Subject: Palletizing robot for our end-of-line range

Hello,

We build packing machines for small food and consumer-goods factories and sell them from a catalogue. Many of these customers still stack cartons by hand at the end of the line. We want to offer them a collaborative palletizing robot on a lift column, about 150 a year.

Cartons of up to 30 kg arrive from behind on a roller conveyor about 700 mm high. They measure from 400 x 300 x 100 mm to 600 x 400 x 400 mm. One EN 13698-1 pallet (1,200 x 800 x 144 mm) stands on each side, its long side against the station. Stacks go up to 2.5 m, pallet included. With nobody near, we need 8 cartons a minute.

Aisles are tight. The two pallets may stand no more than 900 mm apart, and the station may cover no more than 2.1 x 1.35 m of floor. It may be bolted down. Our tail lifts limit it to 580 kg. Pallet trucks will push pallets against it with up to 2 kN.

People walk up to change pallets while it works, without a fence, so ISO/TS 15066 applies. No carton may drop and nothing may sink if power or air fails. The sites have single-phase 220 V, with 3.5 kW to spare, and air at 0.5 to 0.7 MPa. Dust and splashes call for IP54.

We have our own machine shop, fabrication shop, paint line and electrical assembly. Outside firms supply us with castings, forgings, mouldings, extrusions, stampings, printed parts, gears and circuit boards.

Please send us a design we can build.

Regards,
Head of product, packing machines

---

**What the far corner of the pallet asks**

The hardest carton is the smallest one at the pallet's outer corner. Its centre lies 1,125 mm from the column's axis. On the bottom layer its top is at 244 mm. On the last layer a carton 400 mm high has to pass over a layer at 2,100 mm, so the gripper needs about 2,550 mm there. Far rows are laid first.

A gantry over both pallets would span 2.4 m and break the floor limit. A level arm on a full-height mast needs 2.3 m of travel. An arm with two 840 mm links does most of that itself. Cartons stay level, so five axes are enough: base, shoulder, elbow, wrist pitch and tool turn. A sixth would only add mass at the end.

**Why the column moves 500 mm**

The suction face hangs 407 mm below the wrist axis (108 + 186 + 15 + 50 + 48). With the shoulder at 1,445 mm, the arm gets the gripper to about 2,300 mm at the far corner, which is too low. A fixed shoulder at 1,945 mm reaches the top, but the bottom corner is then 1,705 mm away and the arm has 1,680. A fixed shoulder at 1,800 mm covers both, but with less than 80 mm of reach to spare. With a 500 mm lift the arm stretches to 1,503 mm at the top and 1,365 mm at the bottom. The lift need only move from layer to layer, not with each carton, so 200 mm/s will do.

**Turning between two full stacks**

The pallet rails set the stacks 800 mm apart. Shoulder and elbow stand beside the base axis, and their caps end 360 mm from it. With the upper arm upright they sweep a radius of about 368 mm, which leaves 32 mm to each stack.

**The lift**

Column, arm and carton come to about 200 kg, or 2.0 kN. A belt on a 20 mm pulley radius would need 40 Nm and a gearbox. A 25 x 5 ball screw needs 1.6 Nm plus friction, and the 3.2 Nm servo drives it directly at 2,400 rpm. A ball screw runs back, so the servo has a 4.5 Nm brake.

The arm at full reach tilts the column with about 930 Nm. The screw stands 172 mm behind the axis and adds 340 Nm. Over a block pitch of 235 mm that is 5.4 kN on each pair of guide blocks, or 2.7 kN a block, a modest load for size 25, which is usually rated at some 20 kN a block. The column is a 200 x 200 x 8 tube. It bends so little that the tool sinks about 0.1 mm.

**Torque at each joint**

Masses are estimates: 40 kg at the wrist with the carton, 12 kg for the forearm and 30 kg for the upper arm.

- Shoulder: 659 + 141 + 130 = 930 Nm at full reach. The drive gives 8.2 Nm x 160 x 0.8 = 1,050 Nm rated and 1,530 Nm peak.
- Elbow: 330 + 42 = 372 Nm, against 510 Nm.
- Base: it lifts nothing and only turns an inertia of about 140 kg m². Its 785 Nm reaches 120°/s in about 0.4 s.
- Wrist: a carton gripped 100 mm off centre asks 29 Nm, against 140 Nm.
- Tool: turning the largest carton up to 234°/s in 0.1 s takes about 53 Nm, against 96 Nm.

Planetary gears with 3 arcminutes of play would let the tool swing 1.5 mm. Strain-wave sets avoid that and leave a hollow middle for the cables. Each output runs on a crossed roller ring. The base has two, because it alone takes the whole tilt.

**Arm structure**

The joint housings are branched hollow bodies, 300 a year of each of three sizes. They are sand-cast in A356 and milled only at seats and faces; solid blocks would go mostly to chips. The root of the forearm uses the elbow's casting, drilled differently. The caps are moulded in PC-ABS.

The links are 6063 extrusions, bonded and screwed into turned collars. The upper one is 130 mm across with a 6 mm wall. Even taken at the flute bottoms, 930 Nm gives about 21 MPa. Dowels reamed through both pieces carry the torque from link to link. The price is that a replaced link has to be reamed again with its neighbour.

**Holding a carton from above**

A clamp needs room beside the carton, and a tight stack has none. Eighteen 42 mm suction cups cover 292 x 130 mm, which fits the smallest carton. At 60 kPa they pull 1.5 kN against 294 N of weight. The gripper body is one extrusion that holds the vacuum chamber and both air galleries. If the air fails, an 8 L receiver and non-return valves in the ejectors keep the grip for some seconds, in which the arm has to set the carton down. At 200 mm/s that time is too short for a longer way, so the receiver's size is still open.

**Base and cabinet**

The base is a welded S235 frame: two cross beams, two stringers, a 16 mm bed plate under a folded deck, and a floor plate. Windows in the bed plate save about 28 kg. The rear beam is 1,200 mm wide for stability and the front one 800 mm. Four brackets take M16 floor anchors.

A 2 kN push in the middle of a pallet rail gives 2,000 x 1,394 / 4 = 697 Nm, or about 100 MPa in the 60 x 40 x 3 tube. The rails are bolted on over shims, which take up what welding leaves.

The cabinet is 2 mm DC01, laser-cut and folded, which needs no tooling at 150 a year. A pan under the roof opening, with wipers round column and cable duct, keeps it shut at every lift height.

**Cables and air**

Each joint has its own drive board, so only two supply cores, a bus cable and one 8 mm hose run through the arm. They climb from an energy chain behind the mast, pass a connector beside the foot, and go through the hollow shafts. At the tool axis, air and signals cross a rotary union with a slip ring.

**People beside it**

With someone in the field, tool and elbow keep under 200 mm/s. Full speed needs a scanner, curtain or gate on each side, which the site supplies. The lift could trap a hand at the roof opening, so a safety edge runs under the arm plate. Unless both fields are clear, the lift sinks at only 10 mm/s near the hood.

**Assembly and service**

Weldments come first; the lift's seats are milled after welding. Mast, rails, screw and servo go onto the deck, then the column, whose forked seat slides over the nut. Console, hood and arm plate follow. Joints are built on the bench and the arm grows upward from its foot. Once the back panel is off, each hood side comes off alone, so the lift can be serviced with the arm in place. Without power, a hexagon key under the deck winds the lift up.

**Check against the brief**

- Payload 30 kg: met by calculation at every joint.
- Stack 2.5 m: met; the gripper reaches about 2,800 mm at the far corner.
- Conveyor 700 mm high, from behind: met for reach. With the conveyor ending at the rear brackets, a 600 mm carton's centre lies 843 + 300 = 1,143 mm behind the axis. Even with the lift up and a carton 100 mm high, the arm stretches to 1,349 mm of its 1,680.
- 8 cartons a minute: to be tested. With someone in the field it falls well below that, since 200 mm/s covers only 1.5 m in 7.5 s.
- Pallets at most 900 mm apart: met, 800 mm.
- Floor 2.1 x 1.35 m: met, 1,886 x 1,200 mm over the brackets.
- Mass 580 kg: missed. The estimate is about 640 kg, of which the base is 255 kg. The arm and the pallet rails have to cross the tail lift as a load of their own: without a carton the arm weighs 10 + 12 + 30 = 52 kg plus the base joint. That joint and the rails have to bring the other 640 - 52 = 588 kg under the limit even with a backup battery, so both loads have to be weighed before release. Would you accept bolting them on at the site?
- Push of 2 kN: met, about 100 MPa against the 235 MPa at which S235 yields.
- ISO/TS 15066: to be tested, with the site's guards.
- Power failure: missed for the grip. Nothing sinks once the brakes have closed, by calculation. The shoulder brake holds 15 x 160 = 2,400 Nm, the elbow's 1,280 Nm, and the lift's almost three times its load. How far arm and lift sink before the brakes close isn't shown, and has to be worked out from their closing times before release. But a power cut may stop the site's compressor too, and then only the non-return valves hold a carton that the braked arm can't set down; how long they do is to be tested. The model below still lacks a backup battery, and I won't release it without one that feeds the arm and its controls until the carton is down, and that the isolator and the emergency stop cut off like the mains. Its energy, its charger, its place and its switching have to be worked out. So does the receiver's size, since its 6 s take a carton only 1.2 m at 200 mm/s. The weight that both add comes on top of the 640 kg.
- Air at 0.5 to 0.7 MPa, and its failure: to be tested; the ejectors are rated at 0.6 MPa.
- 220 V, 3.5 kW: met by calculation, at 90% efficiency. The supplies' ratings add up to about 4.2 kW, so the controller holds the arm still while the lift moves. Lift and controls then draw (1,000 + 240) / 0.9 = 1.4 kW, which leaves 2.1 kW to hold the arm. With the lift at rest, the arm's supply at its full 62 A would still take the station to 3.6 kW. It is limited to 55 A and draws 55 x 48 / 0.9 = 2.9 kW, which makes 3.2 kW with the controls. That may cost some speed.
- IP54: to be tested. The cable cover beside the foot has open corners and a 20 mm hole, so the connector under it is an IP65 one, tight by itself.

Two weak spots remain. The arm's ranges are software limits, and some poses within them would hit the cabinet, so the controller has to bar those. Each output hub is also ground to suit its bearing, which is slow work.

design.py (build123d, millimetres) builds the pieces and their assembly, and ends with product, the parts list, where each made piece names the folder of its shop programs. Its other words: bodies: what moves as one, the first standing still; joins: how the copies of a body hold; joints: a tree, each at 0 in the pose drawn; after: joints that move first; holds_by: the pair that keeps a setting, or hand, or load; stops: copies that meet at the end of a range; couples: gears, screws, belts and cables; cables: drawn only; order: each copy with the way it comes from, and how far; show: about six seconds of the product at work; stands: false if it is held, hung or bolted down; mounted: what a wall, door or bench holds; yearly: how many are made in a year; spec: the ratings, loads, sizes and flows of such a product; drives: what moves each axis; tools: tool points with their payload; unit: two parts of one bought reducer or screw; tolerances: datums, sizes and fits that matter, by piece. Part 1 of 5:

FILE: design.py
"""Collaborative palletizing station: a five-axis arm with a vacuum gripper, on a lift column in a control cabinet."""

import math
from collections import defaultdict
from contextlib import contextmanager
from dataclasses import dataclass, replace

from build123d import *


# ---------------------------------------------------------------- sizes
# x runs from the touchscreen to the rear, the door is on +y, and the base axis stands at x = y = 0.
FIT, BOND, LEAD = 0.06, 0.1, 0.5  # on the diameter: a pilot's play and a bonded seat's; lead-in chamfer
PRESS, BEARING_FIT, DOWEL_FIT = 0.03, 0.012, 0.01  # interference of a ground hub, of a bearing ring, and of an m6 dowel
PITCH = {3: 0.5, 4: 0.7, 5: 0.8, 6: 1, 8: 1.25, 10: 1.5, 12: 1.75, 16: 2}
CLEAR = {3: 3.4, 4: 4.5, 5: 5.5, 6: 6.6, 8: 9, 10: 11, 12: 13.5, 16: 17.5}
CAP_HEAD = {3: 5.5, 4: 7, 5: 8.5, 6: 10, 8: 13, 10: 16, 12: 18, 16: 24}
KEY = {3: 2.5, 4: 3, 5: 4, 6: 5, 8: 6, 10: 8, 12: 10, 16: 14}
SUNK = 0.3  # countersunk heads lie this far under a round face
SLOT_PLAY, SLOT_RUN = 0.03, 1  # of a dowel in its slot, across and along

# Base
BASE_FRONT, BASE_REAR = -945, 745
BEAM_W, BEAM_H, BEAM_WALL, BEAM_R, BEAM_CAP = 140, 100, 8, 10, 5
FRONT_SPAN, REAR_SPAN = 800, 1200
OUTRIGGER_HOLES, OUTRIGGER_D = [(-12, 502), (48, 502), (-12, 562)], 22
DECK_W, DECK_Z, DECK_T = 460, 200, 4
BED_W, BED_T, STRINGER, STRINGER_WALL, STRINGER_Y = 440, 16, 80, 5, 175
RAIL_W, RAIL_H, RAIL_WALL, RAIL_R, RAIL_Z = 40, 60, 3, 5, 45
RAIL_END_W, RAIL_END_H, RAIL_END_T, RAIL_BOLT_Y, RAIL_BOLT_Z = 84, 66, 6, 64, 16
SHIM_T, FLOOR_T, FLOOR_LAP = 2, 5, 1.2  # the floor plate reaches so far under the beams' round edges
BED_WINDOWS, BED_WINDOW_W, FLOOR_WINDOW = ((-830, -450), (-280, -140), (350, 710)), 260, 60
BRACKET_Y, BRACKET_W, BRACKET_H, BRACKET_L, BRACKET_T, BRACKET_BOLTS = 340, 100, 85, 80, 6, 60
PAD_T, PAD_H, PAD_Z, ANCHOR_AT, ANCHOR_D = 18, 56, 52, 52, 18  # M16 floor anchors
PALLET_EYE = (5, 165, 24)  # x, y and hole spacing of the pallet sensors under the deck, which look at an EN 13698-1 pallet's centre block

# Cabinet
SHEET, BEND = 2, 2
CAB_FRONT, CAB_SEAM, CAB_REAR, CAB_W, CAB_TOP, CAB_R = -940, -235, 350, 430, 1200, 30
SLOPE_X, SEAM_GAP, WELD_GAP = -615, 2, 0.2  # the console falls at 45 degrees from SLOPE_X
SCREEN_W, SCREEN_H, SCREEN_AT, SCREEN_RIM = 354, 270, 180, 12
BUTTON_AT, BUTTON_PITCH, PANEL_HOLE = 390, 80, 22.3  # IEC 60947-5-1 mounting holes
LAMP_X, ACKNOWLEDGE_X, LAMP_Y = -445, -545, 100
ISOLATOR_X, VENT_X, VENT_Z, VENT, VENT_HOLE = -528, -345, 1110, 150, 125
DOOR_X, DOOR_Z, DOOR_W, DOOR_H, DOOR_GAP = -568, 590, 576, 662, 2.5
LATCH_X, LATCH_W, LATCH_H = -802, 26, 97
JAMB, JAMB_LAP, JAMB_T, SPACER_T = 12, 13, 4, 3  # the door's frame: behind the wall, into the opening, thickness, set back
DOOR_SEAL_W, DOOR_SEAL_T, DOOR_SEAL_IN = 8, 4.5, 4  # squeezed to SPACER_T; hollow, but drawn solid
BAR_L, BAR_W, BAR_T, BAR_X = 500, 20, 10, 200  # the door's stiffeners
PIN_OUT, PIN_DOWN, NECK_R, NECK_T, HINGE_SCREWS, DOOR_SWING, LATCH_TURN = 20, 14, 40, 8, (70, 90), 100, 90  # hinges and latch
RESISTOR_Z, RESISTOR_HOLES = 544, (160, 112)
LIFT_RESISTOR, RELEASE_AT = (-100, 800), (100, 1000)  # y and z, on the bulkhead and on the back panel
RECEIVER_D, RECEIVER_L, RECEIVER_AT, RECEIVER_FEET = 120, 760, (110, 720), (40, 560)  # 8 litres, on the bulkhead
WELL_FRONT, WELL_REAR, WELL_W, WELL_H, WELL_PLAY = -150, 300, 300, 50, 3  # the pan under the hood's opening
WIPER_W, WIPER_T, WIPER_SQUEEZE = 8, 5, 0.2
FLOOR_BOLTS = [(x, y) for x in (-860, -310) for y in (-110, 110)]
TOP_FLANGE, FOOT_FLANGE, BACK_FLANGE = 50, 40, 28
GASKET, GASKET_W, GASKET_T, GASKET_Y = 2, 8, 3, 206.5  # the hood's seams: gap, and the width, free thickness and place of the foam strip in it
ROOF_SEAL_W, SEAL_SQUEEZE, SILL_SQUEEZE = 15, 0.5, 1.5
HOOD_Y, HOOD_FOOT_X, HOOD_TOP_X, HOOD_FRONT_Z = 192, 290, (-190, 45, 280), (245, 980)  # screws of the hood's sides
BACK_SCREW_Y, BACK_SCREW_Z = 196, (260, 700, 1140)
REGULATOR_Z, VALVE_Z, AIR_PORT_Z, AIR_HOLES, EXHAUST_Z, INLET_Z = 840, 660, 740, 50, 400, 570  # on the back panel
PLATE_X, PLATE_Z, PLATE_W, PLATE_H, PLATE_T, PLATE_OFF, PLATE_EDGE = -568, 590, 530, 620, 5, 15, 18  # backplate
DIN_Z, DIN_L, DUCT_Z = (245, -260), 480, (150, -185)
FLOOR_EARTH, DOOR_EARTH, MAST_EARTH, SIDE_EARTH, BACK_EARTH = (-380, -110), (-110, -180), (200, 420), (-130, 420), (-130, 480)  # studs
WIRE_WAY = (-120, 300, 64)  # y, z and diameter of the way from the console to the lift
BUNDLE = (10, 5, 5, 6, 8, 6, 4, 4, 4, 4, 4, 4, 4, 4, 4, 4, 6, 4, 5, 5, 5, 5, 5, 5, 5)  # the cables in it: one in the middle, an outer ring and an inner
BUNDLE_RINGS = ((17, 24), (7, 13.5))  # count and radius
LINE_Y, LINE_Z, LINE_PITCH, LINE_THREAD, LINE_L = -130, 600, 40, 16, 14  # the M12 sockets on the back panel

# Lift
STROKE, OVERRUN, SCREW_LEAD = 500, 5, 5  # the buffers stand OVERRUN beyond each end of the stroke
FACING = 2  # what is milled off a plate after welding
COLUMN, COLUMN_WALL, COLUMN_R, COLUMN_Z = 200, 8, 16, 255
CARRIAGE_T, CARRIAGE_W, CARRIAGE_H, CARRIAGE_LAND = 18, 316, 370, 200
FACE_MILL, TIE_LAND = 80, 70  # the cutter of the guide blocks' seats, and the raw land between two of them
GUIDE_Y, GUIDE_Z, GUIDE_L, GUIDE_PITCH, GUIDE_H = 130, 290, 840, 60, 40  # size 25 profile rails
BLOCK_Z, BLOCK_HOLES = (345, 580), 35
MAST_FRONT, MAST_REAR, MAST_W, MAST_T, MAST_TOP = -130, 330, 320, 20, 1135
MAST_BOLTS, MAST_DOWELS = [(x, y) for x in (-95, 30, 195, 295) for y in (-85, 85)], (-95, 295)
CHEEK_T, CHEEK_RELIEF, WEB_X, WEB_T = 25, 3, 228, 8
SIDE_MILL, SHELF_PAD, NUT_PAD = 20, (42, 66), (-28, 55)  # the cutter whose side mills the two seats, and how far its end and its centre go in x and y
SCREW_X, SCREW_D, NUT_D, NUT_PCD, NUT_PLAY, NUT_FLANGE, NUT_SEAT_T, NUT_SEAT_W = 172, 25, 40, 51, 1, 10, 23, 156
SHELF_Z, SHELF_T, SHELF_BORE, MOUNT_HOLES, MOUNT_H, MOUNT_PILOT = 830, 18, 66, (50, 104), 115, 12
SERVO, SERVO_L, SERVO_PCD = 80, 175, 90
BUFFER_D, BUFFER_H, BUFFER_Y, BUFFER_X, LIMIT_Y, LIMIT_PAST = 40, 30, 56, 104, -45, 2
TAIL_D, TAIL_OD, TAIL_W, TAIL_PLAY = 20, 42, 12, 0.02  # bearing 6004; its outer ring slides in its housing
TAIL_BODY, TAIL_FLANGE, TAIL_FLANGE_T, TAIL_PCD = 52, 82, 6, 68
CRANK_KEY, CRANK_WAY = 10, 24  # hexagon socket in the screw's tail, and the way to it from under the deck
ZONE_Z, ZONE_GAP, ZONE, ZONE_FOOT, ZONE_SCREWS = 980, 12, (66, 40), 14, (24, 56)  # the zone switch: length and square; its screws' place from the rail's seat, and their pitch
EDGE_W, EDGE_H = 10, 18  # safety edge under the arm plate
RISER, RISER_X, RISER_Y, RISER_Z, RISER_D = (25, 50, 3, 5), 255, 62, 590, 20  # the duct that takes the cables up to the arm plate, and the hole over it
LOOP = ((-6.3, 1.5, 5), (6.3, 1.5, 5), (0, 6, 6), (0, -5, 8), (7.5, -7, 4))  # x, y and diameter of each core in the chain; the last is the safety edge's
CHAIN_D, CHAIN_R, CHAIN_Z, CHAIN_FIXED_Z, CHAIN_END, CHAIN_TAB, CLAMP_Z, CLAMP_SCREWS = 28, 75, 540, 850, 30, 5, 915, 36
GUIDE_X = COLUMN / 2 + CARRIAGE_T + GUIDE_H
TIE_Y = sum(BLOCK_Z) / 2 - COLUMN_Z - CARRIAGE_H / 2  # on the carriage, halfway between the blocks
MAST_Z = DECK_Z + MAST_T
NUT_Z = SHELF_Z - BUFFER_H - OVERRUN - STROKE  # top of the nut's seat
LIMIT_Z = (NUT_Z - NUT_SEAT_T - LIMIT_PAST, NUT_Z + STROKE + LIMIT_PAST)
CHAIN_Y = RISER_Y - 2 * CHAIN_R  # of its fixed leg

# Arm plate, cable box and foot
ARM_PLATE, ARM_PLATE_T, ARM_Z = 260, 20, 1203
BOX_FRONT, BOX_REAR, BOX_W, BOX_H, BOX_HOLE = 94, 278, 200, 62, (160, 29, 20)
BOX_POSTS, SOCKET_X, SOCKET, SOCKET_SCREWS, PLUG_L = [(200, -70), (200, 70)], 185, (34, 40, 36), 54, 36
FOOT, FOOT_T, FOOT_BOLTS, FOOT_DOWEL, GLAND_Z = 187.5, 24, 148, 84, 42
FOOT_RING, FOOT_RING_T, FOOT_PCD, FOOT_SCREWS = 116, 16, 136, 12  # the ring in the foot that the base flange is screwed to

# Arm
SHOULDER_Z, UPPER_ARM, FOREARM, JOINT_GAP = 1445, 840, 840, 1
CAP_SLOPE, CAP_DRAFT, BULGE_DRAFT, LUG_ANGLES, LUG_STOCK = 21, 1, 3, (45, 25), 2.5
CAP_SEAL, CAP_GAP = 3, 2  # foam strip on the rim, free and squeezed
FLUTES, FLUTE_DEPTH, FLUTE_SHARE, TUBE_SCREWS = 16, 2, 0.62, 4
BEARING_W, SPRING_W, THIN_W, PLATE_WEB, MOTOR_END, ENCODER_H, RING_W = 7, 2, 4, 5, 11, 15, 6  # THIN_W: shaft seals and the cable tube's bearing
SPREADER_T, BOARD_T, PIN_POCKET = 5, 1.6, 3
PLATE_RIM, HUB_T, HUB_PILOT, BOSS_T, TUBE_SEAT, MOUTH = 2, 3, 3, 6, 16, 6  # MOUTH: how far an output flange's bore opens for the cables
HOSE_D, ARM_BEND, HEAD_REACH, HEAD_TAB = 8, 3.1, 13, 1.5  # the arm's cables bend at ARM_BEND diameters; the hose's fittings in the wrists
POST_ANGLES, BRAKE_ANGLES, LEAD_ANGLE = (15, 165, 270), (90, 210, 330), 240
READER_ANGLE, READER_SPAN, READER_SCREWS, CUP_DOWEL, SPOT_FACE = 280, 48, 28, 3, 1
RING_PROUD, RING_NIP = 0.15, 0.02  # a crossed roller ring stands so far out of its seat, and the hub presses so far on its inner ring
PILOT_RELIEF, FRICTION_SHIM = 0.3, 0.15  # behind the bearing plate's pilot; on each face of a wrist's hub
TOOL_PLUG_Y = -1  # on the small board, beside the bus plug
TICK_D, TICK_L = 2, 8  # zero marks


@dataclass(frozen=True)
class Rear:
    """What sits on and behind the rotor shaft; the large and the middle joint share it"""
    name: str
    bearing: str
    journal: float  # bearing bore
    race: float  # bearing outside
    step: float  # from one seat of the shaft to the next
    hub: float  # rotor seat
    hollow: float  # shaft bore
    way: float  # cable tube bore
    brake: float
    brake_l: float
    brake_pcd: float
    screw: int
    screw_l: int
    ring: float  # encoder rings
    cup: float  # the motor housing's rear wall, round brake and encoders
    slot: float  # in that wall, for the leads
    post_pcd: float
    post: float  # height over the board
    board: tuple  # radius, chord, tab width, tab reach, reach of the brow between the cap's wells
    terminal: float  # across a screw terminal
    supply: tuple  # x, y of the 0 V terminal; the 48 V one is its mirror image
    bus: tuple  # x, y of the bus plug; a second, its mirror image, leads to the next joint
    row: tuple  # y of the motor's terminals, their pitch, and x of the brake's plug
    wires: tuple  # diameters of a supply core, the bus, a motor phase and a signal lead
    seals: tuple  # bore and outside of the seal on the wave generator's hub, outside of the one on the cable tube
    lanes: tuple  # x, y in the cable tube of the 48 V and the 0 V core, the bus and the hose
    clamp: tuple  # of the cores and the bus: y of its front, its length, the pitch of its screws, and their height over the board

    nose = property(lambda k: k.journal - k.step)
    tube = property(lambda k: k.hollow - 2 * k.step)
    steady = property(lambda k: k.tube + 7)  # outside of the cable tube's bearing
    rings = property(lambda k: (k.nose - k.step, k.tube + PRESS + BEARING_FIT))  # bores of the rotor's and the output's code ring, which slide on
    cup_pcd = property(lambda k: k.post_pcd - 2)
    encoders = property(lambda k: (4.5 - k.board[2] / 2, k.row[0] + 15))  # their plug, along the tab's edge


BIG = Rear("Large", "6808", 40, 52, 1, 46, 32, 26, 88, 23, 76, 4, 30, 56, 108, 16, 99, 18, (55, 32, 96, 95, 40), 10, (30, 14), (36, -12), (-85, 14, 34), (5, 6, 4.5, 2.5), (45, 52, 37),
           ((-6.5, 0), (6.5, 0), (0, 1.5), (0, 8.7)), (-17, 7, 28, 13.5))
LITTLE = Rear("Small", "6805", 25, 37, 0.5, 29, 21, 18, 52, 15, 45, 3, 25, 34, 66, 10, 60, 12, (42, 20, 54, 65, 31), 7, (17, 12), (22, -9), (-59, 10.5, 20), (3.2, 4, 1.8, 1.8), (28, 35, 26),
              ((-4.2, -1.5), (4.2, -1.5), (0, -1.5), (0, 4.7)), (-14, 6, 19, 8))


@dataclass(frozen=True)
class Gear:
    """A cup-type strain wave component set, and the crossed roller ring that carries its output."""
    d: float  # circular spline
    width: float
    length: float  # from its back to the face of the flexspline's boss
    spline: float  # pitch diameter
    boss: float
    ring: tuple  # bore, outside, width
    seal: tuple  # likewise; its diameters are also those of the ring's two shoulders


SET_50 = Gear(170, 22, 64, 127, 80, (100, 140, 16), (110, 130, 8))
SET_40 = Gear(135, 17, 53, 102, 64, (70, 100, 13), (75, 90, 8))
SET_25 = Gear(85, 10, 37, 62, 40, (40, 65, 10), (47, 58, 6))


@dataclass(frozen=True)
class Size:
    """One size of joint. Its z is the axis, toward the cap; its y is the branch."""
    name: str
    r: float
    bulge: float  # the housing is drawn out this far, away from the branch
    branch: float
    out: float  # from the branch's axis to the output end
    top: float  # and to the top of the cap
    low: float  # and to the underside of the bulge
    skirt: float  # height of the cap over the branch
    knee: float  # where its rim begins to slope
    crown: float  # its edge radius
    blend: float  # from the barrel into the branch
    wall: float  # from here on
    cap_wall: float
    inset: float
    socket: float  # depth of the branch's pilot bore
    rim: float  # rim of a collar
    radial: tuple  # screws through the branch: count, size, length
    pins: tuple  # dowels between them: count, diameter, length
    spigot: float  # of what goes into the branch
    reducer: float  # from the output end to the motor
    bolts: tuple  # reducer to housing: count, size, length, circle
    output: tuple  # flexspline to flange
    cover: tuple  # bearing cover to bearing housing
    lip: float  # flange of the motor housing, with the bearing plate's rim
    ledge: float
    can: float
    stator: float
    stator_l: float
    rotor: float
    gear: Gear
    rear: Rear
    shim: float = 0  # friction shims, where the flexspline's screws alone don't grip enough

    seat = property(lambda s: s.gear.d)
    face = property(lambda s: -s.out + s.gear.seal[2])  # front of the output bearing
    heel = property(lambda s: s.face + s.gear.ring[2])  # and its back
    split = property(lambda s: s.heel + HUB_T)  # face of the flexspline's boss
    gear_end = property(lambda s: s.split + s.gear.length)  # back of the circular spline
    teeth = property(lambda s: s.gear_end - s.gear.width)  # and its front
    nose = property(lambda s: -s.out - JOINT_GAP - s.socket)  # end of the output flange
    back = property(lambda s: s.reducer - s.out)  # front of the motor
    coil = property(lambda s: s.back + PLATE_WEB + 2)
    shelf = property(lambda s: s.back + s.lip + s.ledge)  # the ledge's side toward the cap
    floor = property(lambda s: s.coil + s.stator_l + 2)  # inside of the motor's end wall
    tail = property(lambda s: s.floor + MOTOR_END)
    disc = property(lambda s: s.tail + s.rear.brake_l)  # back of the brake
    brim = property(lambda s: s.disc + ENCODER_H)  # end of the motor housing
    deck = property(lambda s: s.brim + SPREADER_T)  # underside of the board
    neck = property(lambda s: s.r - 0.5)  # radius of the branch and the output end


LARGE = Size("Large", 90, 43, 107, 128, 124, 97, 30, 40, 14, 7, 6, 3, 13, 18, 16, (12, 6, 25), (8, 8, 20), 160, 93, (12, 8, 60, 150), (8, 12, 35, 60), (12, 6, 20, 152), 7, 15, 128, 115, 68, 78, SET_50, BIG)
MIDDLE = Size("Middle", 77, 46, 100, 109, 124, 85, 30, 34, 14, 8, 6, 3, 13, 18, 16, (8, 6, 25), (4, 8, 20), 130, 81, (12, 6, 55, 120), (8, 10, 30, 48), (8, 6, 20, 115), 8, 13, 108, 94, 44, 66, SET_40, BIG)
SMALL = Size("Small", 49, 30, 70, 84, 99, 60, 26, 25, 8, 6, 4.5, 2.5, 10.5, 14, 9, (8, 4, 16), (4, 5, 16), 78, 59, (12, 4, 40, 75), (10, 5, 25, 31), (8, 4, 16, 73), 7, 9, 66, 60, 46, 39, SET_25, LITTLE, FRICTION_SHIM)


@dataclass(frozen=True)
class Collar:
    """Joins a fluted tube to a housing; z = 0 is the housing's face."""
    size: Size
    plug: float
    d: float
    land: float
    cone: float
    ring: float
    height: float
    tube: float
    hold: float  # length of tube inside it
    bore: float


UPPER_TUBE, UPPER_WALL, FORE_TUBE, FORE_WALL = 130, 6, 86, 5
SHOULDER_COLLAR = Collar(LARGE, LARGE.spigot, 179, 9, 41, 141, 64, UPPER_TUBE, 46, 118)
ELBOW_COLLAR = Collar(MIDDLE, MIDDLE.spigot, 153, 7, 16, 141, 38, UPPER_TUBE, 30, 98)
FOREARM_COLLAR = Collar(MIDDLE, MIDDLE.seat, 150, 4, 26, 96, 50, FORE_TUBE, 40, 76)
WRIST_COLLAR = Collar(SMALL, SMALL.spigot, 97, 10, 14, 95, 34, FORE_TUBE, 26, 60)
TUBE_SCREW_AT = 11  # from the collar's mouth
TUBE_TURNED = 1.5  # off the diameter, where a tube is in its collar

UPPER_Y = LARGE.branch + JOINT_GAP + LARGE.out
FORE_Y = UPPER_Y - MIDDLE.out - JOINT_GAP - MIDDLE.branch
TOOL_Y = FORE_Y + SMALL.out + JOINT_GAP + SMALL.branch
ELBOW_Z = SHOULDER_Z + UPPER_ARM
FOOT_H = SHOULDER_Z - LARGE.out - JOINT_GAP - ARM_Z
BASE_DROP = LARGE.gear.ring[2]  # the base has a second crossed roller ring, down in the foot
UPPER_ENDS = (LARGE.branch + SHOULDER_COLLAR.height - SHOULDER_COLLAR.hold, UPPER_ARM - MIDDLE.branch - ELBOW_COLLAR.height + ELBOW_COLLAR.hold)
FORE_ENDS = (MIDDLE.out + FOREARM_COLLAR.height - FOREARM_COLLAR.hold, FOREARM - SMALL.branch - WRIST_COLLAR.height + WRIST_COLLAR.hold)

# Tool; its flange is ISO 9409-1-63-4-M6
TOOL_D, TOOL_Z, TOOL_PCD, TOOL_PILOT = 94, 108, 63, 40
ROD_D, ROD_BORE, ROD_L, ROD_HEAD, ROD_HEAD_T, ROD_FOOT, ROD_FOOT_T = 38, 20, 186, 83, 18, 80, 10
ADAPTER, ADAPTER_T, ADAPTER_BOLTS = 110, 15, 86
GRIP_W, GRIP_H, GRIP_L, GRIP_SIDE, GRIP_TOP, GRIP_FLOOR = 130, 50, 278, 14, 16.5, 8
GROOVE_H, GROOVE_D, COVER_T, COVER_BOLTS = 7, 6, 9, (116, 31)
RING_PATH, RING_CORD, RING_GROOVE = (106, 40, 5), 2, (2.5, 1.6)  # O-ring 88 x 2 in each cover, squeezed 20%
EJECTOR_X, SWITCH_X = 36, 17
CUP_ROWS, CUP_PITCH, CUP_D, CUP_H = (3, 6), (44, 50), 42, 48
CUP_THREAD = (9.73, 0.907)  # G1/8
INSERT_L, INSERT_SQUEEZE, INSERT_COLLAR, INSERT_WAYS = 8, 0.6, (24, 1), ((-3.5, 8), (5, 4))  # the tool's couplings; y and diameter of their air and signal ways
COVER_BOW, COVER_SLOT, COVER_SLOT_AT, PORT_Y = 3, (14, 3, 1.5), (43, 21), 122
GROMMET_SQUEEZE, EJECTOR_D, EJECTOR_L, SUCTION_Y, SUCTION_D, SWITCH_D, SWITCH_L, STEM = 0.8, 18, 90, -75, 8, 14, 36, (8, 10)
FEED_BORE, FEED_WALL, FEED_PLUG, FEED_D, FEED_Z, FEED_STEP = 16.5, 3.5, (18, 1.5, 9), 5, 13, 35  # the two air galleries, their plugs, and the stepped drilling that feeds them

X, Y, Z = Vector(1, 0, 0), Vector(0, 1, 0), Vector(0, 0, 1)
LOW = (Align.CENTER, Align.CENTER, Align.MIN)
HIGH = (Align.CENTER, Align.CENTER, Align.MAX)


# ---------------------------------------------------------------- features
def frame(origin, z, y):
    return Plane(origin, x_dir=Vector(y).cross(Vector(z)), z_dir=z).location


def spot(origin, out=Z):
    """A place on a face; its z points out of the metal."""
    return Plane(origin, z_dir=out).location


def polar(r, angle, z=0):
    return Vector(r * math.cos(math.radians(angle)), r * math.sin(math.radians(angle)), z)


def spaced(count, start=0):
    return [start + 360 * k / count for k in range(count)]


def circle_of(angles, pcd, z, out=Z):
    return [spot(polar(pcd / 2, a, z), out) for a in angles]


def round_about(count, r, z, start=None):
    """Places on a cylinder, facing out."""
    return [spot(polar(r, a, z), polar(1, a)) for a in spaced(count, 180 / count if start is None else start)]


def corners(w, h):
    return [(x * w / 2, y * h / 2) for x in (-1, 1) for y in (-1, 1)]


def outline(points, plane=Plane.XY):
    with BuildSketch(plane) as sketch:
        with BuildLine():
            Polyline(*points, close=True)
        make_face()
    return sketch.sketch


def broken(points, size=LEAD):
    """A turned section, drawn anticlockwise, with a lead-in on each square outer corner."""
    result = []
    for before, corner, after in zip(points[-1:] + points, points, points[1:] + points[:1]):
        p, a, b = Vector(corner), Vector(corner) - Vector(before), Vector(after) - Vector(corner)
        square = a.normalized().cross(b.normalized()).Z > 0.99 and corner[0] > 0
        c = min(size, 0.45 * a.length, 0.45 * b.length)
        result += [(q.X, q.Y) for q in (p - a.normalized() * c, p + b.normalized() * c)] if square else [corner]
    return result


def turn(points, lead=LEAD, mode=Mode.ADD):
    """Revolves a section of (radius, z) about z."""
    revolve(outline(broken(points, lead) if lead else points, Plane.XZ), Axis.Z, mode=mode)


def band(bore, d, z0, z1):
    return [(bore / 2, z0), (d / 2, z0), (d / 2, z1), (bore / 2, z1)]


def slab(x0, x1, y0, y1, z0, z1, mode=Mode.ADD):
    with Locations((x0, y0, z0)):
        Box(x1 - x0, y1 - y0, z1 - z0, align=Align.MIN, mode=mode)


@dataclass
class Holes:
    """A pattern of like holes."""
    at: list
    d: float
    depth: float
    thread: float = 0  # tapped length; d is then the major diameter
    pitch: float = 0
    sink: float = 0  # 90 degree countersink
    counter: tuple = ()  # counterbore: diameter, depth
    reamed: bool = False
    through: bool = True

    core = property(lambda h: round((h.d - h.pitch) * 20) / 20)


def clear(at, m, depth, **more):
    return Holes(at, CLEAR[m], depth, **more)


def tapped(at, m, length, through=False, pitch=None):
    pitch = pitch or PITCH[m]
    return Holes(at, m, length if through else length + 3 * pitch, length, pitch, through=through)


def sunk(at, m, depth):
    return clear(at, m, depth, sink=2.24 * m + 2 * SUNK)


def hole_form(h):
    r, above = h.d / 2, 2 if h.sink else 0.5
    mouth = [(r, above)]
    if h.sink:
        mouth = [(h.sink / 2 + above, above), (r, r - h.sink / 2)]
    if h.counter:
        mouth = [(h.counter[0] / 2, above), (h.counter[0] / 2, -h.counter[1]), (r, -h.counter[1])]
    end = [(r, -h.depth - 0.5), (0, -h.depth - 0.5)]
    if not h.through:
        c = h.core / 2
        end = [(r, -h.thread), (c, -h.thread)] * bool(h.thread) + [(c, -h.depth), (0, -h.depth - 0.6 * c)]
    with BuildPart() as form:
        turn([(0, above), *mouth, *end], 0)
    return form.part


def drill(*patterns):
    for h in patterns:
        form = hole_form(h)
        with Locations(*h.at):
            add(form, mode=Mode.SUBTRACT)


def dowel_slot(pair):
    """For the second of two dowels. It points at the first, so that their distance needn't be exact."""
    first, second = pair.at
    place = Plane(second.position, x_dir=first.position - second.position, z_dir=Plane(second).z_dir).location
    return Holes([place], pair.d + SLOT_PLAY, pair.depth, through=pair.through)


def cut_slot(h):
    with BuildSketch(Plane(h.at[0])) as section:
        SlotCenterToCenter(SLOT_RUN, h.d)
    extrude(section.sketch, -h.depth, mode=Mode.SUBTRACT)


def dowel_hole(pair):
    """For the first of them."""
    return replace(pair, at=pair.at[:1])


def fold(start, out, toward, width, leg, t=SHEET, r=BEND, angle=90):
    """Adds a bend and its leg to a sheet. start: on the face inside the bend, where it begins, midway along it."""
    centre = Vector(0, r)
    inner, outer = ([centre + polar(radius, a - 90) for a in (0, angle / 2, angle)] for radius in (r, r + t))
    run = polar(leg, angle)
    with BuildSketch(Plane(start, x_dir=out, z_dir=Vector(out).cross(Vector(toward)))) as section:
        with BuildLine():
            ThreePointArc(*inner)
            ThreePointArc(*outer)
            Line(inner[0], outer[0])
            Polyline(*([inner[2], inner[2] + run, outer[2] + run, outer[2]] if leg else [inner[2], outer[2]]))
        make_face()
    extrude(section.sketch, width / 2, both=True)


def box_tube(w, h, wall, r, length):
    """Hollow section along z, from 0."""
    with BuildSketch() as section:
        RectangleRounded(w, h, r)
        RectangleRounded(w - 2 * wall, h - 2 * wall, max(r - wall, 1), mode=Mode.SUBTRACT)
    extrude(section.sketch, length)


# ---------------------------------------------------------------- standard parts
def hex_socket(key, top, depth):
    with BuildSketch(Plane.XY.offset(top)) as section:
        RegularPolygon(key / 2, 6, major_radius=False)
    extrude(section.sketch, -depth, mode=Mode.SUBTRACT)


def shank(m, length):
    tip = min(0.1 * m, 0.6)
    return [(0, -length), (m / 2 - tip, -length), (m / 2, tip - length)]


def make_cap_screw(m, length):
    r = CAP_HEAD[m] / 2
    with BuildPart() as screw:
        turn([*shank(m, length), (m / 2, 0), (r, 0), (r, 0.9 * m), (r - 0.09 * m, m), (0, m)], 0)
        hex_socket(KEY[m], m, 0.55 * m)
    return screw.part


def make_sunk_screw(m, length):
    with BuildPart() as screw:
        turn([*shank(m, length), (m / 2, -0.62 * m), (1.12 * m, 0), (0, 0)], 0)
        hex_socket(KEY.get(m - 1, 2), 0, 0.44 * m)
    return screw.part


def make_button_screw(m, length):
    with BuildPart() as screw:
        turn([*shank(m, length), (m / 2, 0), (0.95 * m, 0), (0.95 * m, 0.08 * m), (0.86 * m, 0.22 * m), (0.42 * m, 0.55 * m), (0, 0.55 * m)], 0)
        hex_socket(KEY.get(m - 1, 2), 0.55 * m, 0.35 * m)
    return screw.part


def make_set_screw(m, length):
    with BuildPart() as screw:
        turn([*shank(m, length), (m / 2, 0), (0, 0)], 0)
        hex_socket(m / 2, 0, 0.4 * length)
    return screw.part


def make_ring(bore, d, width, lead=LEAD):
    with BuildPart() as ring:
        turn(band(bore, d, 0, width), lead)
    return ring.part


def make_dowel(d, length):
    with BuildPart() as pin:
        turn(band(0, d, 0, length), 0.1 * d)
    return pin.part


def make_pull_dowel(d, length):
    """DIN 7979 D, with a thread for the puller in its outer end. The flat that lets the air out is left undrawn"""
    with BuildPart() as pin:
        add(make_dowel(d + DOWEL_FIT, length))
        drill(pull_thread(d, length))
    return pin.part


def pull_thread(d, length):
    return tapped([spot((0, 0, length))], {5: 3, 8: 5}[d], d)


def make_grommet(d, length, cores):
    """Slit cable entry, pushed into a hole of diameter d up to its collar, which closes it on its cores (x, y, diameter)."""
    r = (d + GROMMET_SQUEEZE) / 2
    with BuildPart() as grommet:
        turn([(0, -length), (r, -length), (r, 0), (d / 2 + 3, 0), (d / 2 + 3, 2), (0, 2)])
        drill(*(Holes([spot((x, y, 2))], core + 0.2, length + 2) for x, y, core in cores))
    return grommet.part


def make_nut(m, across, height):
    with BuildPart() as nut:
        with BuildSketch():
            RegularPolygon(across / 2, 6, major_radius=False)
            Circle(m / 2, mode=Mode.SUBTRACT)
        extrude(amount=height)
    return nut.part


CLINCH_HOLE, STANDOFF_HOLE = 6.4, 7.1


def make_clinch_nut():
    with BuildPart() as nut:
        turn([(2.5, -0.9), (CLINCH_HOLE / 2, -0.9), (CLINCH_HOLE / 2, 0), (4.35, 0), (4.35, 2), (2.5, 2)], 0)
    return nut.part


def make_clinch_standoff():
    """It stands as high over the sheet as the squeezed foam. Its head, which sinks flush into the sheet's back, is left undrawn"""
    with BuildPart() as standoff:
        turn(band(5, STANDOFF_HOLE, -SHEET - GASKET, 0), 0)
    return standoff.part


STUD_L = {3: 6, 4: 6, 5: 8}


def make_standoff(m, length):
    """Hexagon standoff, stud below and thread above."""
    with BuildPart() as post:
        with BuildSketch():
            RegularPolygon({3: 5.5, 4: 7, 5: 8}[m] / 2, 6, major_radius=False)
        extrude(amount=length)
        turn([*shank(m, STUD_L[m]), (m / 2, 0), (0, 0)], 0)
        with Locations((0, 0, length)):
            Cylinder(m / 2, STUD_L[m] + 2, align=HIGH, mode=Mode.SUBTRACT)
    return post.part


def race_step(bore, d):
    return 0.16 * (d - bore)


def make_inner_ring(bore, d, width):
    a, g = bore / 2 + race_step(bore, d), min(width / BEARING_W, 1)
    with BuildPart() as ring:
        turn([(bore / 2, 0), (a, 0), (a, width / 2 - 1.6 * g), (a - 0.8 * g, width / 2 - 0.7 * g), (a - 0.8 * g, width / 2 + 0.7 * g), (a, width / 2 + 1.6 * g), (a, width), (bore / 2, width)], LEAD * g)
    return ring.part


def make_outer_ring(bore, d, width):
    """With its balls and seals, which stand back from the faces."""
    g = min(width / BEARING_W, 1)
    a, b = bore / 2 + race_step(bore, d) + 0.2 * g, d / 2 - race_step(bore, d)
    with BuildPart() as ring:
        turn([(a, 0.5), (b, 0.5), (b, 0), (d / 2, 0), (d / 2, width), (b, width), (b, width - 0.5), (a, width - 0.5),
              (a, width / 2 + 1.75 * g), (a - 0.97 * g, width / 2 + 0.67 * g), (a - 0.97 * g, width / 2 - 0.67 * g), (a, width / 2 - 1.75 * g)], LEAD * g)
    return ring.part


def make_lip_seal(shaft, d, width):
    a, b, t = shaft / 2, d / 2, (d - shaft) / 6.2
    with BuildPart() as seal:
        turn([(a + 0.8 * t, 0), (b - LEAD, 0), (b, LEAD), (b, width - LEAD), (b - LEAD, width), (b - t, width), (b - t, t), (a + 1.3 * t, t), (a + 0.85 * t, width - 1), (a, width - 1), (a, width - 1.8)], 0)
    return seal.part


# ---------------------------------------------------------------- joint housings and caps
def rim_z(s, y):
    return s.top - s.skirt - max(s.knee - y, 0) * math.tan(math.radians(CAP_SLOPE))


def over_rim(s, lift=0, reach=200):
    """Section, across x, of all that lies beyond the rim between housing and cap."""
    return outline([(reach, rim_z(s, reach) + lift), (reach, reach), (-reach, reach), (-reach, rim_z(s, -reach) + lift), (s.knee, rim_z(s, s.knee) + lift)], Plane.YZ)


def oval(s, r, z):
    with BuildSketch(Plane.XY.offset(z)) as sketch:
        with Locations((0, -s.bulge / 2)):
            SlotCenterToCenter(s.bulge, 2 * r, rotation=90)
    return sketch.sketch


def lug_d(s):
    return 2 * (s.inset - s.wall) - 1


def lugs(s):
    """Where the cap's four screws go in."""
    near, far = polar(s.r - s.inset, LUG_ANGLES[0]), polar(s.r - s.inset, -LUG_ANGLES[1]) - Y * s.bulge
    return [Vector(side * p.X, p.Y, math.floor(rim_z(s, p.Y - lug_d(s) / 2)) - 1) for p in (near, far) for side in (-1, 1)]


def on_branch(s):
    return frame((0, s.branch, 0), Y, Z)


def housing_skin(s, stock=0):
    """The outside: barrel, bulge and branch, the last with its stock for facing."""
    edge = s.crown / 2
    with BuildPart() as tee:
        Cylinder(s.r, 4 * s.r, rotation=(0, 0, -90))
        with Locations(spot((0, 0, 0), Y)):
            Cylinder(s.neck, s.branch + stock, align=LOW)
        fillet(tee.edges().filter_by(GeomType.BSPLINE), s.blend)
        slab(-2 * s.r, 2 * s.r, 0, 2 * s.branch, -s.neck - s.blend - 1, s.top, Mode.INTERSECT)
    with BuildPart() as skin:
        with BuildSketch(Plane.XZ.offset(s.bulge)) as half:
            with BuildLine():
                Polyline((0, -s.low - s.r * math.tan(math.radians(BULGE_DRAFT))), (s.r, -s.low), (s.r, s.top), (0, s.top), close=True)
            make_face()
            fillet(half.vertices().group_by(Axis.X)[-1].sort_by(Axis.Y)[0], edge)
        revolve(half.sketch, Axis((0, -s.bulge, 0), -Z), 180)
        extrude([half.sketch.face(), half.sketch.face().mirror(Plane.YZ)], s.bulge, dir=Y)
        revolve(Pos(0, s.bulge) * half.sketch, Axis.Z, 180)
        with Locations((0, 0, edge - s.low)):
            Cylinder(s.neck, s.out + stock + edge - s.low, align=HIGH)
        add(tee.part)
    return skin.part


def housing_room(s, stock=0, past=1):
    """The inside, as the sand core leaves it with stock, or as finished without"""
    shelf = s.shelf
    with BuildPart() as barrel:
        with Locations((0, 0, shelf)):
            Cylinder(min(s.r, s.branch - s.socket) - 1, s.out + shelf, align=HIGH)
    with BuildPart() as room:
        with Locations(spot((0, 0, 0), Y)):
            Cylinder(s.spigot / 2 - 4, s.branch + past, align=LOW)
        add(barrel.part, mode=Mode.SUBTRACT)
        extrude(oval(s, s.r - s.wall, shelf), s.top + past - shelf)
        with BuildSketch(Plane.XY.offset(shelf)) as crescent:
            with Locations((0, -s.bulge)):
                Circle(s.r - s.wall - 0.5)
            Circle(s.r, mode=Mode.SUBTRACT)
            fillet(crescent.vertices().filter_by(lambda v: abs(Vector(v).length - s.r) < 0.01), s.wall)
        extrude(amount=-(shelf + s.low - s.wall))
        seat, way = s.seat / 2 - stock, s.can / 2 + 0.5 - stock
        turn([(0, -s.out - past), (seat, -s.out - past), (seat, s.back + s.lip - stock), (way, s.back + s.lip - stock), (way, shelf), (0, shelf)], 0)
        for p in lugs(s):
            centre = Vector(0, min(max(p.Y, -s.bulge), 0))
            with BuildSketch(Plane.XY.offset(p.Z - 1.6 * lug_d(s))):
                SlotCenterPoint(Vector(p.X, p.Y) + (Vector(p.X, p.Y) - centre).normalized() * s.wall, (p.X, p.Y), lug_d(s) - 1)
            extrude(amount=1.6 * lug_d(s) + LUG_STOCK, mode=Mode.SUBTRACT)
    return room.part


def branch_holes(s):
    count, m, _ = s.radial
    return sunk([on_branch(s) * p for p in round_about(count, s.neck, -s.socket / 2)], m, s.neck - s.spigot / 2 + 1)


def link_pins(s, place, r, z, depth, through=True):
    """For the dowels that carry a link's torque and moment."""
    count, d, _ = s.pins
    angles = spaced(4, 45) if count == 4 else spaced(4, 30) + spaced(4, 60)
    return Holes([place * spot(polar(r, a, z), polar(1, a)) for a in angles], d, depth, reamed=True, through=through)


def branch_pins(s):
    return link_pins(s, on_branch(s), s.neck, -s.socket / 2, s.neck - s.spigot / 2 + 1)


def reducer_screws(s, z, out=Z):
    return circle_of(spaced(s.bolts[0]), s.bolts[3], z, out)


def housing_holes(s, link=False):
    """Ledge, radial screws and dowels, lugs. The link's ledge has four plain holes, for the milling fixture."""
    m, ledge, wall = s.bolts[1], reducer_screws(s, s.back + s.lip, -Z), s.r - s.seat / 2 + 0.5
    held = [clear(ledge, m, s.ledge)]
    if link:
        held = [Holes(ledge[::len(ledge) // 4], m, s.ledge), sunk(round_about(s.radial[0], s.neck, s.socket / 2 - s.out), s.radial[1], wall), link_pins(s, Pos(), s.neck, s.socket / 2 - s.out, wall)]
    return [*held, branch_holes(s), branch_pins(s), tapped([spot(p) for p in lugs(s)], s.rear.screw, 2.5 * s.rear.screw)]


def spot_faces(s):
    """Under the heads of the reducer's screws."""
    return Holes(reducer_screws(s, s.shelf), CAP_HEAD[s.bolts[1]] + 2, SPOT_FACE)


def ticks(r, place):
    """Zero marks on both sides of a rim."""
    return [place * Pos(side * r, 0) for side in (-1, 1)]


def housing_ticks(s):
    """At the output end, and on the branch."""
    return ticks(s.neck, spot((0, 0, -s.out), -Z)), ticks(s.neck, on_branch(s))


def make_housing(s, link=False):
    """Sand-cast. As the elbow link it takes the forearm's collar in place of a reducer."""
    with BuildPart() as housing:
        add(housing_skin(s))
        extrude(over_rim(s), 2 * s.r, both=True, mode=Mode.SUBTRACT)
        add(housing_room(s), mode=Mode.SUBTRACT)
        with Locations(on_branch(s)):
            Cylinder(s.spigot / 2, s.socket, align=HIGH, mode=Mode.SUBTRACT)
            Cone(s.spigot / 2 - LEAD, s.spigot / 2 + LEAD, 2 * LEAD, align=HIGH, mode=Mode.SUBTRACT)
        with Locations((0, 0, -s.out)):
            Cone(s.seat / 2 + LEAD, s.seat / 2 - LEAD, 2 * LEAD, align=LOW, mode=Mode.SUBTRACT)
        with Locations(*lugs(s)):
            Cylinder(lug_d(s) / 2, s.top, align=LOW, mode=Mode.SUBTRACT)
        with Locations(*sum(housing_ticks(s), [])):
            Cylinder(TICK_D / 2, TICK_L, align=HIGH, mode=Mode.SUBTRACT)
        if not link:
            with Locations(*spot_faces(s).at):
                Cylinder(spot_faces(s).d / 2, SPOT_FACE, align=HIGH, mode=Mode.SUBTRACT)
        drill(*housing_holes(s, link))
    return housing.part


def cap_dome(s, wall=0):
    """The cap's outside, or with wall its inside, carried on past the rim."""
    foot = rim_z(s, -s.r - s.bulge) - 4
    with BuildPart() as dome:
        extrude(oval(s, s.r - wall + 0.3, foot), s.top - wall - foot, taper=CAP_DRAFT)
        fillet(dome.edges().group_by(Axis.Z)[-1], s.crown - wall)
    return dome.part


def cap_wells(s, outside):
    """The four screw wells, or the tubes round them."""
    m, lean = s.rear.screw, math.tan(math.radians(CAP_DRAFT / 2 + 0.1))
    with BuildPart() as wells:
        for p in lugs(s):
            r, z = (lug_d(s) / 2 - 0.9, p.Z) if outside else (CAP_HEAD[m] / 2 + 0.3, p.Z + s.cap_wall)
            with Locations((p.X, p.Y, z)):
                Cone(r, r + lean * (s.top + 1 - z), s.top + 1 - z, align=LOW)
                if not outside:
                    Cylinder(CLEAR[m] / 2, s.cap_wall, align=HIGH)
    return wells.part


def make_cap(s):
    with BuildPart() as room:
        add(cap_dome(s, s.cap_wall))
        add(cap_wells(s, True), mode=Mode.SUBTRACT)
    with BuildPart() as cap:
        add(cap_dome(s))
        extrude(over_rim(s, CAP_GAP), 2 * s.r, both=True, mode=Mode.INTERSECT)
        add(cap_wells(s, True) & cap_dome(s, s.cap_wall / 2))
        add(room.part, mode=Mode.SUBTRACT)
        add(cap_wells(s, False), mode=Mode.SUBTRACT)
    return cap.part


def make_cap_seal(s):
    """Stuck on the housing's rim, and drawn free; the cap's wells land on their seats and leave it CAP_GAP high."""
    with BuildPart() as strip:
        extrude(oval(s, s.neck, -s.out), s.out + s.top)
        extrude(oval(s, s.neck - CAP_SEAL, -s.out), s.out + s.top, mode=Mode.SUBTRACT)
        extrude(over_rim(s), 2 * s.r, both=True, mode=Mode.INTERSECT)
        extrude(over_rim(s, CAP_SEAL), 2 * s.r, both=True, mode=Mode.SUBTRACT)
    return strip.part


# ---------------------------------------------------------------- inside a joint
def output_screws(s, z):
    return circle_of(spaced(s.output[0]), s.output[3], z)


def motor_housing_section(s):
    """Its rear cup centres the brake, and leads the board's heat to the housing."""
    k, spring, front, web = s.rear, s.floor + BEARING_W + SPRING_W, s.back + PLATE_RIM, s.back + PLATE_WEB + PILOT_RELIEF
    shoulder = [(s.can / 2, s.tail), (k.cup / 2, s.tail)] * (s.can > k.cup)
    return [(s.stator / 2 + 1.5, front), ((s.seat - FIT) / 2, front), ((s.seat - FIT) / 2, s.back + s.lip), (s.can / 2, s.back + s.lip), *shoulder, (k.cup / 2, s.brim),
            ((k.brake + FIT) / 2, s.brim), ((k.brake + FIT) / 2, s.tail), (k.journal / 2 + 3, s.tail), (k.journal / 2 + 3, spring), (k.race / 2, spring), (k.race / 2, s.floor),
            (s.stator / 2 - 3, s.floor), (s.stator / 2 - 3, s.floor - 2), (s.stator / 2, s.floor - 2), (s.stator / 2, web), (s.stator / 2 + 1.5, web)]


def lead_slot(s):
    """The ends of the slot behind the stator; its leads are threaded through as it goes in, and lie in it as the motor passes the ledge."""
    return [polar(r, LEAD_ANGLE, s.floor - 1) for r in (s.rotor / 2 + 2.5 + s.rear.slot / 2, s.can / 2 + s.rear.slot / 2)]


def cup_dowels(k, z, out):
    return Holes(circle_of((0, 180), k.cup_pcd, z, out), CUP_DOWEL, SPREADER_T, reamed=True, through=out != Z)


def motor_housing_holes(s):
    k = s.rear
    return [clear(reducer_screws(s, s.back + PLATE_RIM, -Z), s.bolts[1], s.lip - PLATE_RIM), tapped(circle_of(BRAKE_ANGLES, k.brake_pcd, s.tail), k.screw, MOTOR_END, True),
            tapped(circle_of(BRAKE_ANGLES, k.cup_pcd, s.brim), k.screw, 2.5 * k.screw), cup_dowels(k, s.brim, Z)]


def make_motor_housing(s):
    inner, outer = lead_slot(s)
    with BuildPart() as housing:
        turn(motor_housing_section(s))
        with BuildSketch(Plane.XY.offset(inner.Z)):
            SlotCenterPoint((outer.X, outer.Y), (inner.X, inner.Y), s.rear.slot)
        extrude(amount=s.brim - inner.Z, mode=Mode.SUBTRACT)
        drill(*motor_housing_holes(s))
    return housing.part


def retainer_screws(k, z):
    return circle_of(BRAKE_ANGLES, k.race + 12, z, -Z)


def bearing_plate_section(s):
    """It slides into the motor housing, and the reducer's screws clamp its rim, so that nothing closes the seat. The fixed bearing goes in from the front, against a shoulder."""
    k, r, pilot, rim, web, stop = s.rear, (s.seat - FIT) / 2, (s.stator + 3 - FIT) / 2, s.back + PLATE_RIM, s.back + PLATE_WEB, s.back + 1 + BEARING_W
    seat = k.race / 2
    return [(seat, s.back), (seat + 11, s.back), (seat + 11, s.gear_end), (r, s.gear_end), (r, rim), (pilot, rim), (pilot, web), (seat + 3, web), (seat + 3, stop + 2), (seat - 1.6, stop + 2), (seat - 1.6, stop), (seat, stop)]


def bearing_plate_holes(s):
    return [tapped(retainer_screws(s.rear, s.back), 3, PLATE_WEB, True), clear(reducer_screws(s, s.gear_end, -Z), s.bolts[1], s.back + PLATE_RIM - s.gear_end)]


def make_bearing_plate(s):
    with BuildPart() as plate:
        turn(bearing_plate_section(s), 0.3)
        drill(*bearing_plate_holes(s))
    return plate.part


def retainer_section(k):
    """Clamps the fixed bearing's outer ring, which takes the wave generator's thrust both ways, and holds the shaft seal. z = 0 is the bearing plate's face."""
    seal, rim, spigot, bore = k.seals[1] / 2, k.race / 2 + 10.5, (k.race - FIT) / 2, k.race / 2 - 1.8
    return [(seal, -PLATE_WEB), (rim, -PLATE_WEB), (rim, 0), (spigot, 0), (spigot, 1), (bore, 1), (bore, THIN_W - PLATE_WEB), (seal, THIN_W - PLATE_WEB)]

def retainer_holes(k):
    return sunk(retainer_screws(k, -PLATE_WEB), 3, PLATE_WEB)


def make_retainer(k):
    with BuildPart() as retainer:
        turn(retainer_section(k), 0.3)
        drill(retainer_holes(k))
    return retainer.part


def cam_span(s):
    """Where the wave generator's cam lies."""
    return s.teeth, s.back - PLATE_WEB - 1


def rotor_span(s):
    return s.coil + 6, s.floor - 8


def rotor_shaft_section(s):
    k, (cam, _), (magnets, _), front, end = s.rear, cam_span(s), rotor_span(s), s.back + 1, s.disc + 1 + RING_W
    steps = [(k.nose + PRESS, cam, front), (k.journal + BEARING_FIT, front, front + BEARING_W), (k.hub, front + BEARING_W, magnets - 2), (k.hub + 3, magnets - 2, magnets),
             (k.hub - BOND, magnets, s.floor), (k.journal + BEARING_FIT, s.floor, s.tail), (k.nose + PRESS, s.tail, s.disc + 1), (k.nose - k.step - PRESS, s.disc + 1, end)]
    return [(k.hollow / 2, cam), *((d / 2, z) for d, *ends in steps for z in ends), (k.hollow / 2, end)]


def make_rotor_shaft(s):
    with BuildPart() as shaft:
        turn(rotor_shaft_section(s), 0.3)
    return shaft.part


def cable_tube_span(s):
    return s.heel - HUB_PILOT - TUBE_SEAT, s.brim + THIN_W


def make_cable_tube(s):
    """Turns with the output, clear of the rotor; it guards the cables, and carries the absolute encoder's ring next to a bearing of its own."""
    with BuildPart() as tube:
        turn(band(s.rear.way, s.rear.tube + BEARING_FIT, *cable_tube_span(s)), 0.3)
    return tube.part


def flange_back(s, drop=0):
    """The side of an output flange that faces the reducer, from the seal's track inward; its spigot carries the bearing's inner ring."""
    k, g, top, (stop, _) = s.rear, s.gear, s.heel - HUB_PILOT, cable_tube_span(s)
    track, spigot, seat = g.seal[0] / 2, (g.ring[0] - BEARING_FIT) / 2, (k.tube - PRESS) / 2
    return [(track, -s.out - JOINT_GAP - drop), (track, s.face - drop), (spigot, s.face - drop), (spigot, top), (seat, top), (seat, stop), (k.way / 2, stop)]


def output_flange_section(s, drop=0):
    r, way, nose = (s.spigot - FIT) / 2, s.rear.way / 2, s.nose - drop
    return [(way + MOUTH, nose), (r, nose), (r, nose + s.socket), *flange_back(s, drop), (way, cable_tube_span(s)[0] - 4)]


def foot_screws(z):
    return circle_of(spaced(FOOT_SCREWS, 180 / FOOT_SCREWS), FOOT_PCD, z, -Z)


def foot_pins(z, out, depth=11, through=False):
    """Drilled and reamed through the base's flange into the foot, with the screws tight; the two are marked as a pair."""
    return Holes(circle_of((0, 180), FOOT_PCD, z, out), 8, depth, reamed=True, through=through)


def output_threads(s):
    _, m, length, _ = s.output
    return tapped(output_screws(s, s.heel - HUB_PILOT), m, length - BOSS_T - HUB_T - HUB_PILOT + 2 * PITCH[m])


def output_flange_holes(s, drop=0):
    """The base's flange is drawn down on the foot by axial screws; the others go into a link."""
    (count, m, length), middle, wall = s.radial, s.nose + s.socket / 2, s.neck - s.spigot / 2
    if drop:
        return [output_threads(s), tapped(foot_screws(s.nose - drop), 8, s.socket, True), foot_pins(s.nose - drop + s.socket, Z, s.socket, True)]
    return [output_threads(s), tapped(round_about(count, s.spigot / 2, middle), m, length - wall + 2), link_pins(s, Pos(), s.spigot / 2, middle, s.pins[2] - wall + 2.5, False)]


def make_output_flange(s, drop=0):
    with BuildPart() as flange:
        turn(output_flange_section(s, drop))
        drill(*output_flange_holes(s, drop))
    return flange.part


def bearing_housing_front(s, drop=0):
    """It stands back from the crossed roller ring, or from the base's two, so that the cover clamps the narrowest ring too."""
    return s.face - drop + RING_PROUD * (2 if drop else 1)


def bearing_housing_section(s, drop=0):
    """From the circular spline, round the flexspline, to the seat of the crossed roller ring."""
    g, r, front = s.gear, (s.seat - FIT) / 2, bearing_housing_front(s, drop)
    seat, shoulder, room = g.ring[1] / 2, g.seal[1] / 2, round(1.06 * g.spline) / 2
    return [(seat, front), (r, front), (r, s.teeth), (room, s.teeth), (room, s.split + 2), (shoulder, s.split + 2), (shoulder, s.heel), (seat, s.heel)]


def cover_screws(s, z):
    return circle_of(spaced(s.cover[0], 180 / s.cover[0]), s.cover[3], z, -Z)


def bearing_housing_holes(s, drop=0):
    _, m, length, _ = s.cover
    return [tapped(reducer_screws(s, s.teeth), s.bolts[1], 2 * s.bolts[1] + 6), tapped(cover_screws(s, bearing_housing_front(s, drop)), m, length - s.gear.seal[2] + 2)]


def make_bearing_housing(s, drop=0):
    with BuildPart() as housing:
        turn(bearing_housing_section(s, drop))
        drill(*bearing_housing_holes(s, drop))
    return housing.part


def bearing_cover_section(s):
    """Clamps the crossed roller ring's outer ring, and holds the output's seal."""
    return band(s.gear.seal[1], s.seat - FIT, -s.out, s.face)


def bearing_cover_holes(s):
    return sunk(cover_screws(s, -s.out), s.cover[1], s.gear.seal[2])


def make_bearing_cover(s):
    with BuildPart() as cover:
        turn(bearing_cover_section(s))
        drill(bearing_cover_holes(s))
    return cover.part


def hub_section(s):
    """Centres the flexspline's boss from the bearing's bore. It lands on the flange, which takes the torque, and its foot is ground to suit, so that it nips the inner ring."""
    g, foot, lip, top = s.gear, s.heel - HUB_PILOT + s.shim, s.heel - RING_NIP, s.split - s.shim
    bore, pilot, r, boss = s.rear.tube / 2 + 1, (g.ring[0] - BEARING_FIT) / 2, g.seal[0] / 2, g.boss / 2 + BEARING_FIT
    return [(bore, foot), (pilot, foot), (pilot, lip), (r, lip), (r, s.split + 2), (boss, s.split + 2), (boss, top), (bore, top)]


def hub_holes(s):
    return clear(output_screws(s, s.split - s.shim), s.output[1], HUB_T + HUB_PILOT - 2 * s.shim)


def make_hub(s):
    with BuildPart() as hub:
        turn(hub_section(s), 0.3)
        drill(hub_holes(s))
    return hub.part


def make_friction_shim(s):
    """Its grit bites into both faces, so that the flexspline doesn't slip on the flange when the brake closes."""
    with BuildPart() as shim:
        turn(band(s.rear.tube + 2, s.gear.boss - 2 * LEAD, 0, s.shim), 0)
        drill(clear(output_screws(s, s.shim), s.output[1], s.shim))
    return shim.part


def make_circular_spline(s):
    with BuildPart() as ring:
        turn(band(s.gear.spline + 0.4, s.seat - FIT, s.teeth, s.gear_end))
        drill(clear(reducer_screws(s, s.gear_end), s.bolts[1], s.gear.width))
    return ring.part


def boss_holes(s):
    return clear(output_screws(s, s.split + BOSS_T), s.output[1], BOSS_T)


def make_flexspline(s):
    """Its maker bores and drills the boss to order, for the cable tube."""
    r, boss, bore, z, end = s.gear.spline / 2, s.gear.boss / 2, s.rear.tube / 2 + 1, s.split, s.gear_end - 2
    with BuildPart() as cup:
        turn([(bore, z), (boss, z), (boss, z + 4), (r, z + 4), (r, end), (r - 1.2, end), (r - 1.2, z + 5.2), (boss, z + 5.2), (boss, z + BOSS_T), (bore, z + BOSS_T)], 0)
        drill(boss_holes(s))
    return cup.part


def tube_seal_z(s):
    return cam_span(s)[0] - 2 - THIN_W


def make_wave_generator(s):
    """Its hub locks the fixed bearing's inner ring on the shaft; a seal at each end keeps the grease from motor, brake and encoders."""
    k, r, (a, b), front = s.rear, s.gear.spline / 2 - 1.4, cam_span(s), tube_seal_z(s)
    bore, hub, seal = k.nose / 2, k.seals[0] / 2, k.seals[2] / 2
    with BuildPart() as cam:
        turn([(seal, front), (bore + 5, front), (bore + 5, a + 4), (0.72 * r, a + 4), (0.72 * r, a), (r, a), (r, b), (hub, b), (hub, s.back + 1), (bore, s.back + 1),
              (bore, a - 0.5), (k.hollow / 2, a - 0.5), (k.hollow / 2, front + THIN_W), (seal, front + THIN_W)], 0.3)
    return cam.part


def make_stator(s):
    """Twelve teeth between potted end turns."""
    (a, b), bore = rotor_span(s), s.rotor / 2 + 0.5
    with BuildPart() as stator:
        turn([(bore + 2, s.coil), ((s.stator - BOND) / 2, s.coil), ((s.stator - BOND) / 2, s.floor - 2), (bore + 2, s.floor - 2), (bore + 2, b), (bore, b), (bore, a), (bore + 2, a)])
        with Locations((0, 0, a)), PolarLocations(bore, 12):
            Box(3, 2, b - a, align=LOW, mode=Mode.SUBTRACT)
    return stator.part


def make_rotor(s):
    """Ten magnets on a steel yoke."""
    a, b = rotor_span(s)
    with BuildPart() as rotor:
        turn(band(s.rear.hub, s.rotor, a, b))
        with Locations((0, 0, a)), PolarLocations(s.rotor / 2, 10):
            Box(4, 2, b - a, align=LOW, mode=Mode.SUBTRACT)
    return rotor.part


def make_brake(k):
    """Back plate, armature and coil round the friction disc."""
    bore, slot = k.journal / 2 + 4, k.brake_pcd / 2 - k.screw
    with BuildPart() as brake:
        turn([(bore, 0), (k.brake / 2, 0), (k.brake / 2, k.brake_l), (bore, k.brake_l), (bore, 6.2), (slot, 6.2), (slot, 2.8), (bore, 2.8)])
        drill(clear(circle_of(BRAKE_ANGLES, k.brake_pcd, k.brake_l), k.screw, k.brake_l))
    return brake.part


def make_brake_disc(k):
    """The disc slides on the splines of its hub; the two are drawn as one"""
    bore, hub, r = k.nose / 2, k.journal / 2 + 2.5, k.brake_pcd / 2 - k.screw - 0.5
    with BuildPart() as disc:
        turn([(bore, 0), (hub, 0), (hub, 3), (r, 3), (r, 6), (hub, 6), (hub, 14), (bore, 14)], 0.3)
    return disc.part


def ring_screw(bore, z=0):
    """The seat of a code ring's set screw, on its bore; a driver reaches it through the slot for the leads."""
    return spot(polar(bore / 2, LEAD_ANGLE, z + 2), polar(1, LEAD_ANGLE))


def ring_thread(k, bore):
    wall = (k.ring - bore) / 2
    return tapped([ring_screw(bore) * Pos(0, 0, wall)], 3, wall, True)


def make_code_ring(k, bore):
    """Its track runs round the rim, above the set screw."""
    with BuildPart() as ring:
        turn(band(bore, k.ring, 0, RING_W), 0.3)
        drill(ring_thread(k, bore))
    return ring.part


def reader_screws(k, z):
    return circle_of([READER_ANGLE + side * READER_SCREWS / 2 for side in (-1, 1)], (k.ring + k.brake) / 2, z)


def reader_threads(k):
    return tapped(reader_screws(k, 0), 3, 7)


def make_encoder_reader(k):
    """Hangs under the heat spreader, beside both rings."""
    with BuildPart() as reader:
        revolve(outline(band(k.ring + 1, k.brake - 1, 1 - ENCODER_H, 0), Plane.XZ.rotated((0, 0, READER_ANGLE - READER_SPAN / 2))), Axis.Z, READER_SPAN)
        drill(reader_threads(k))
    return reader.part


def board_outline(k):
    r, chord, tab, reach, brow = k.board
    with BuildSketch() as sketch:
        Circle(r)
        with Locations((0, chord)):
            Rectangle(2 * r, r, align=(Align.CENTER, Align.MIN), mode=Mode.SUBTRACT)
        Rectangle(tab, reach, align=(Align.CENTER, Align.MAX))
        Rectangle(2 * chord, brow, align=(Align.CENTER, Align.MIN))
        fillet(sketch.vertices().group_by(Axis.Y)[0], tab / 8)
        fillet(sketch.vertices().filter_by(lambda v: v.Y > 0), 2)
        Circle(k.way / 2 + 2, mode=Mode.SUBTRACT)
    return sketch.sketch


def board_holes(k):
    return Holes(circle_of(POST_ANGLES, k.post_pcd, BOARD_T), {3: 3.2, 4: 4.3}[k.screw], BOARD_T)


def terminal_places(k):
    """48 V, 0 V and the three phases."""
    return [(side * k.supply[0], k.supply[1]) for side in (-1, 1)] + [(n * k.row[1], k.row[0]) for n in (-1, 0, 1)]


def make_drive_board(k):
    with BuildPart() as board:
        extrude(board_outline(k), BOARD_T)
        drill(board_holes(k), Holes([spot((*p, BOARD_T)) for p in terminal_places(k)], board_holes(k).d, BOARD_T))
    return board.part


def spreader_holes(k):
    """Screws to the cup and to the reader, the posts' threads, and a dowel."""
    return [sunk(circle_of(BRAKE_ANGLES, k.cup_pcd, SPREADER_T), k.screw, SPREADER_T), sunk(reader_screws(k, SPREADER_T), 3, SPREADER_T),
            tapped(circle_of(POST_ANGLES, k.post_pcd, SPREADER_T), k.screw, SPREADER_T, True), dowel_hole(cup_dowels(k, 0, -Z))]


def spreader_slot(k):
    return dowel_slot(cup_dowels(k, 0, -Z))


def pin_pockets(k):
    """Room for the pins of the supply's terminals."""
    return Holes([spot((*p, SPREADER_T)) for p in terminal_places(k)[:2]], math.ceil(1.8 * k.terminal), PIN_POCKET)


def spreader_outline(k):
    with BuildSketch() as sketch:
        Circle(k.cup / 2)
        Rectangle(k.board[2], -k.row[0] - k.terminal / 2 - 2, align=(Align.CENTER, Align.MAX))
        fillet(sketch.vertices().group_by(Axis.Y)[0], 4)
        Circle(k.tube / 2 + 2, mode=Mode.SUBTRACT)
    return sketch.sketch
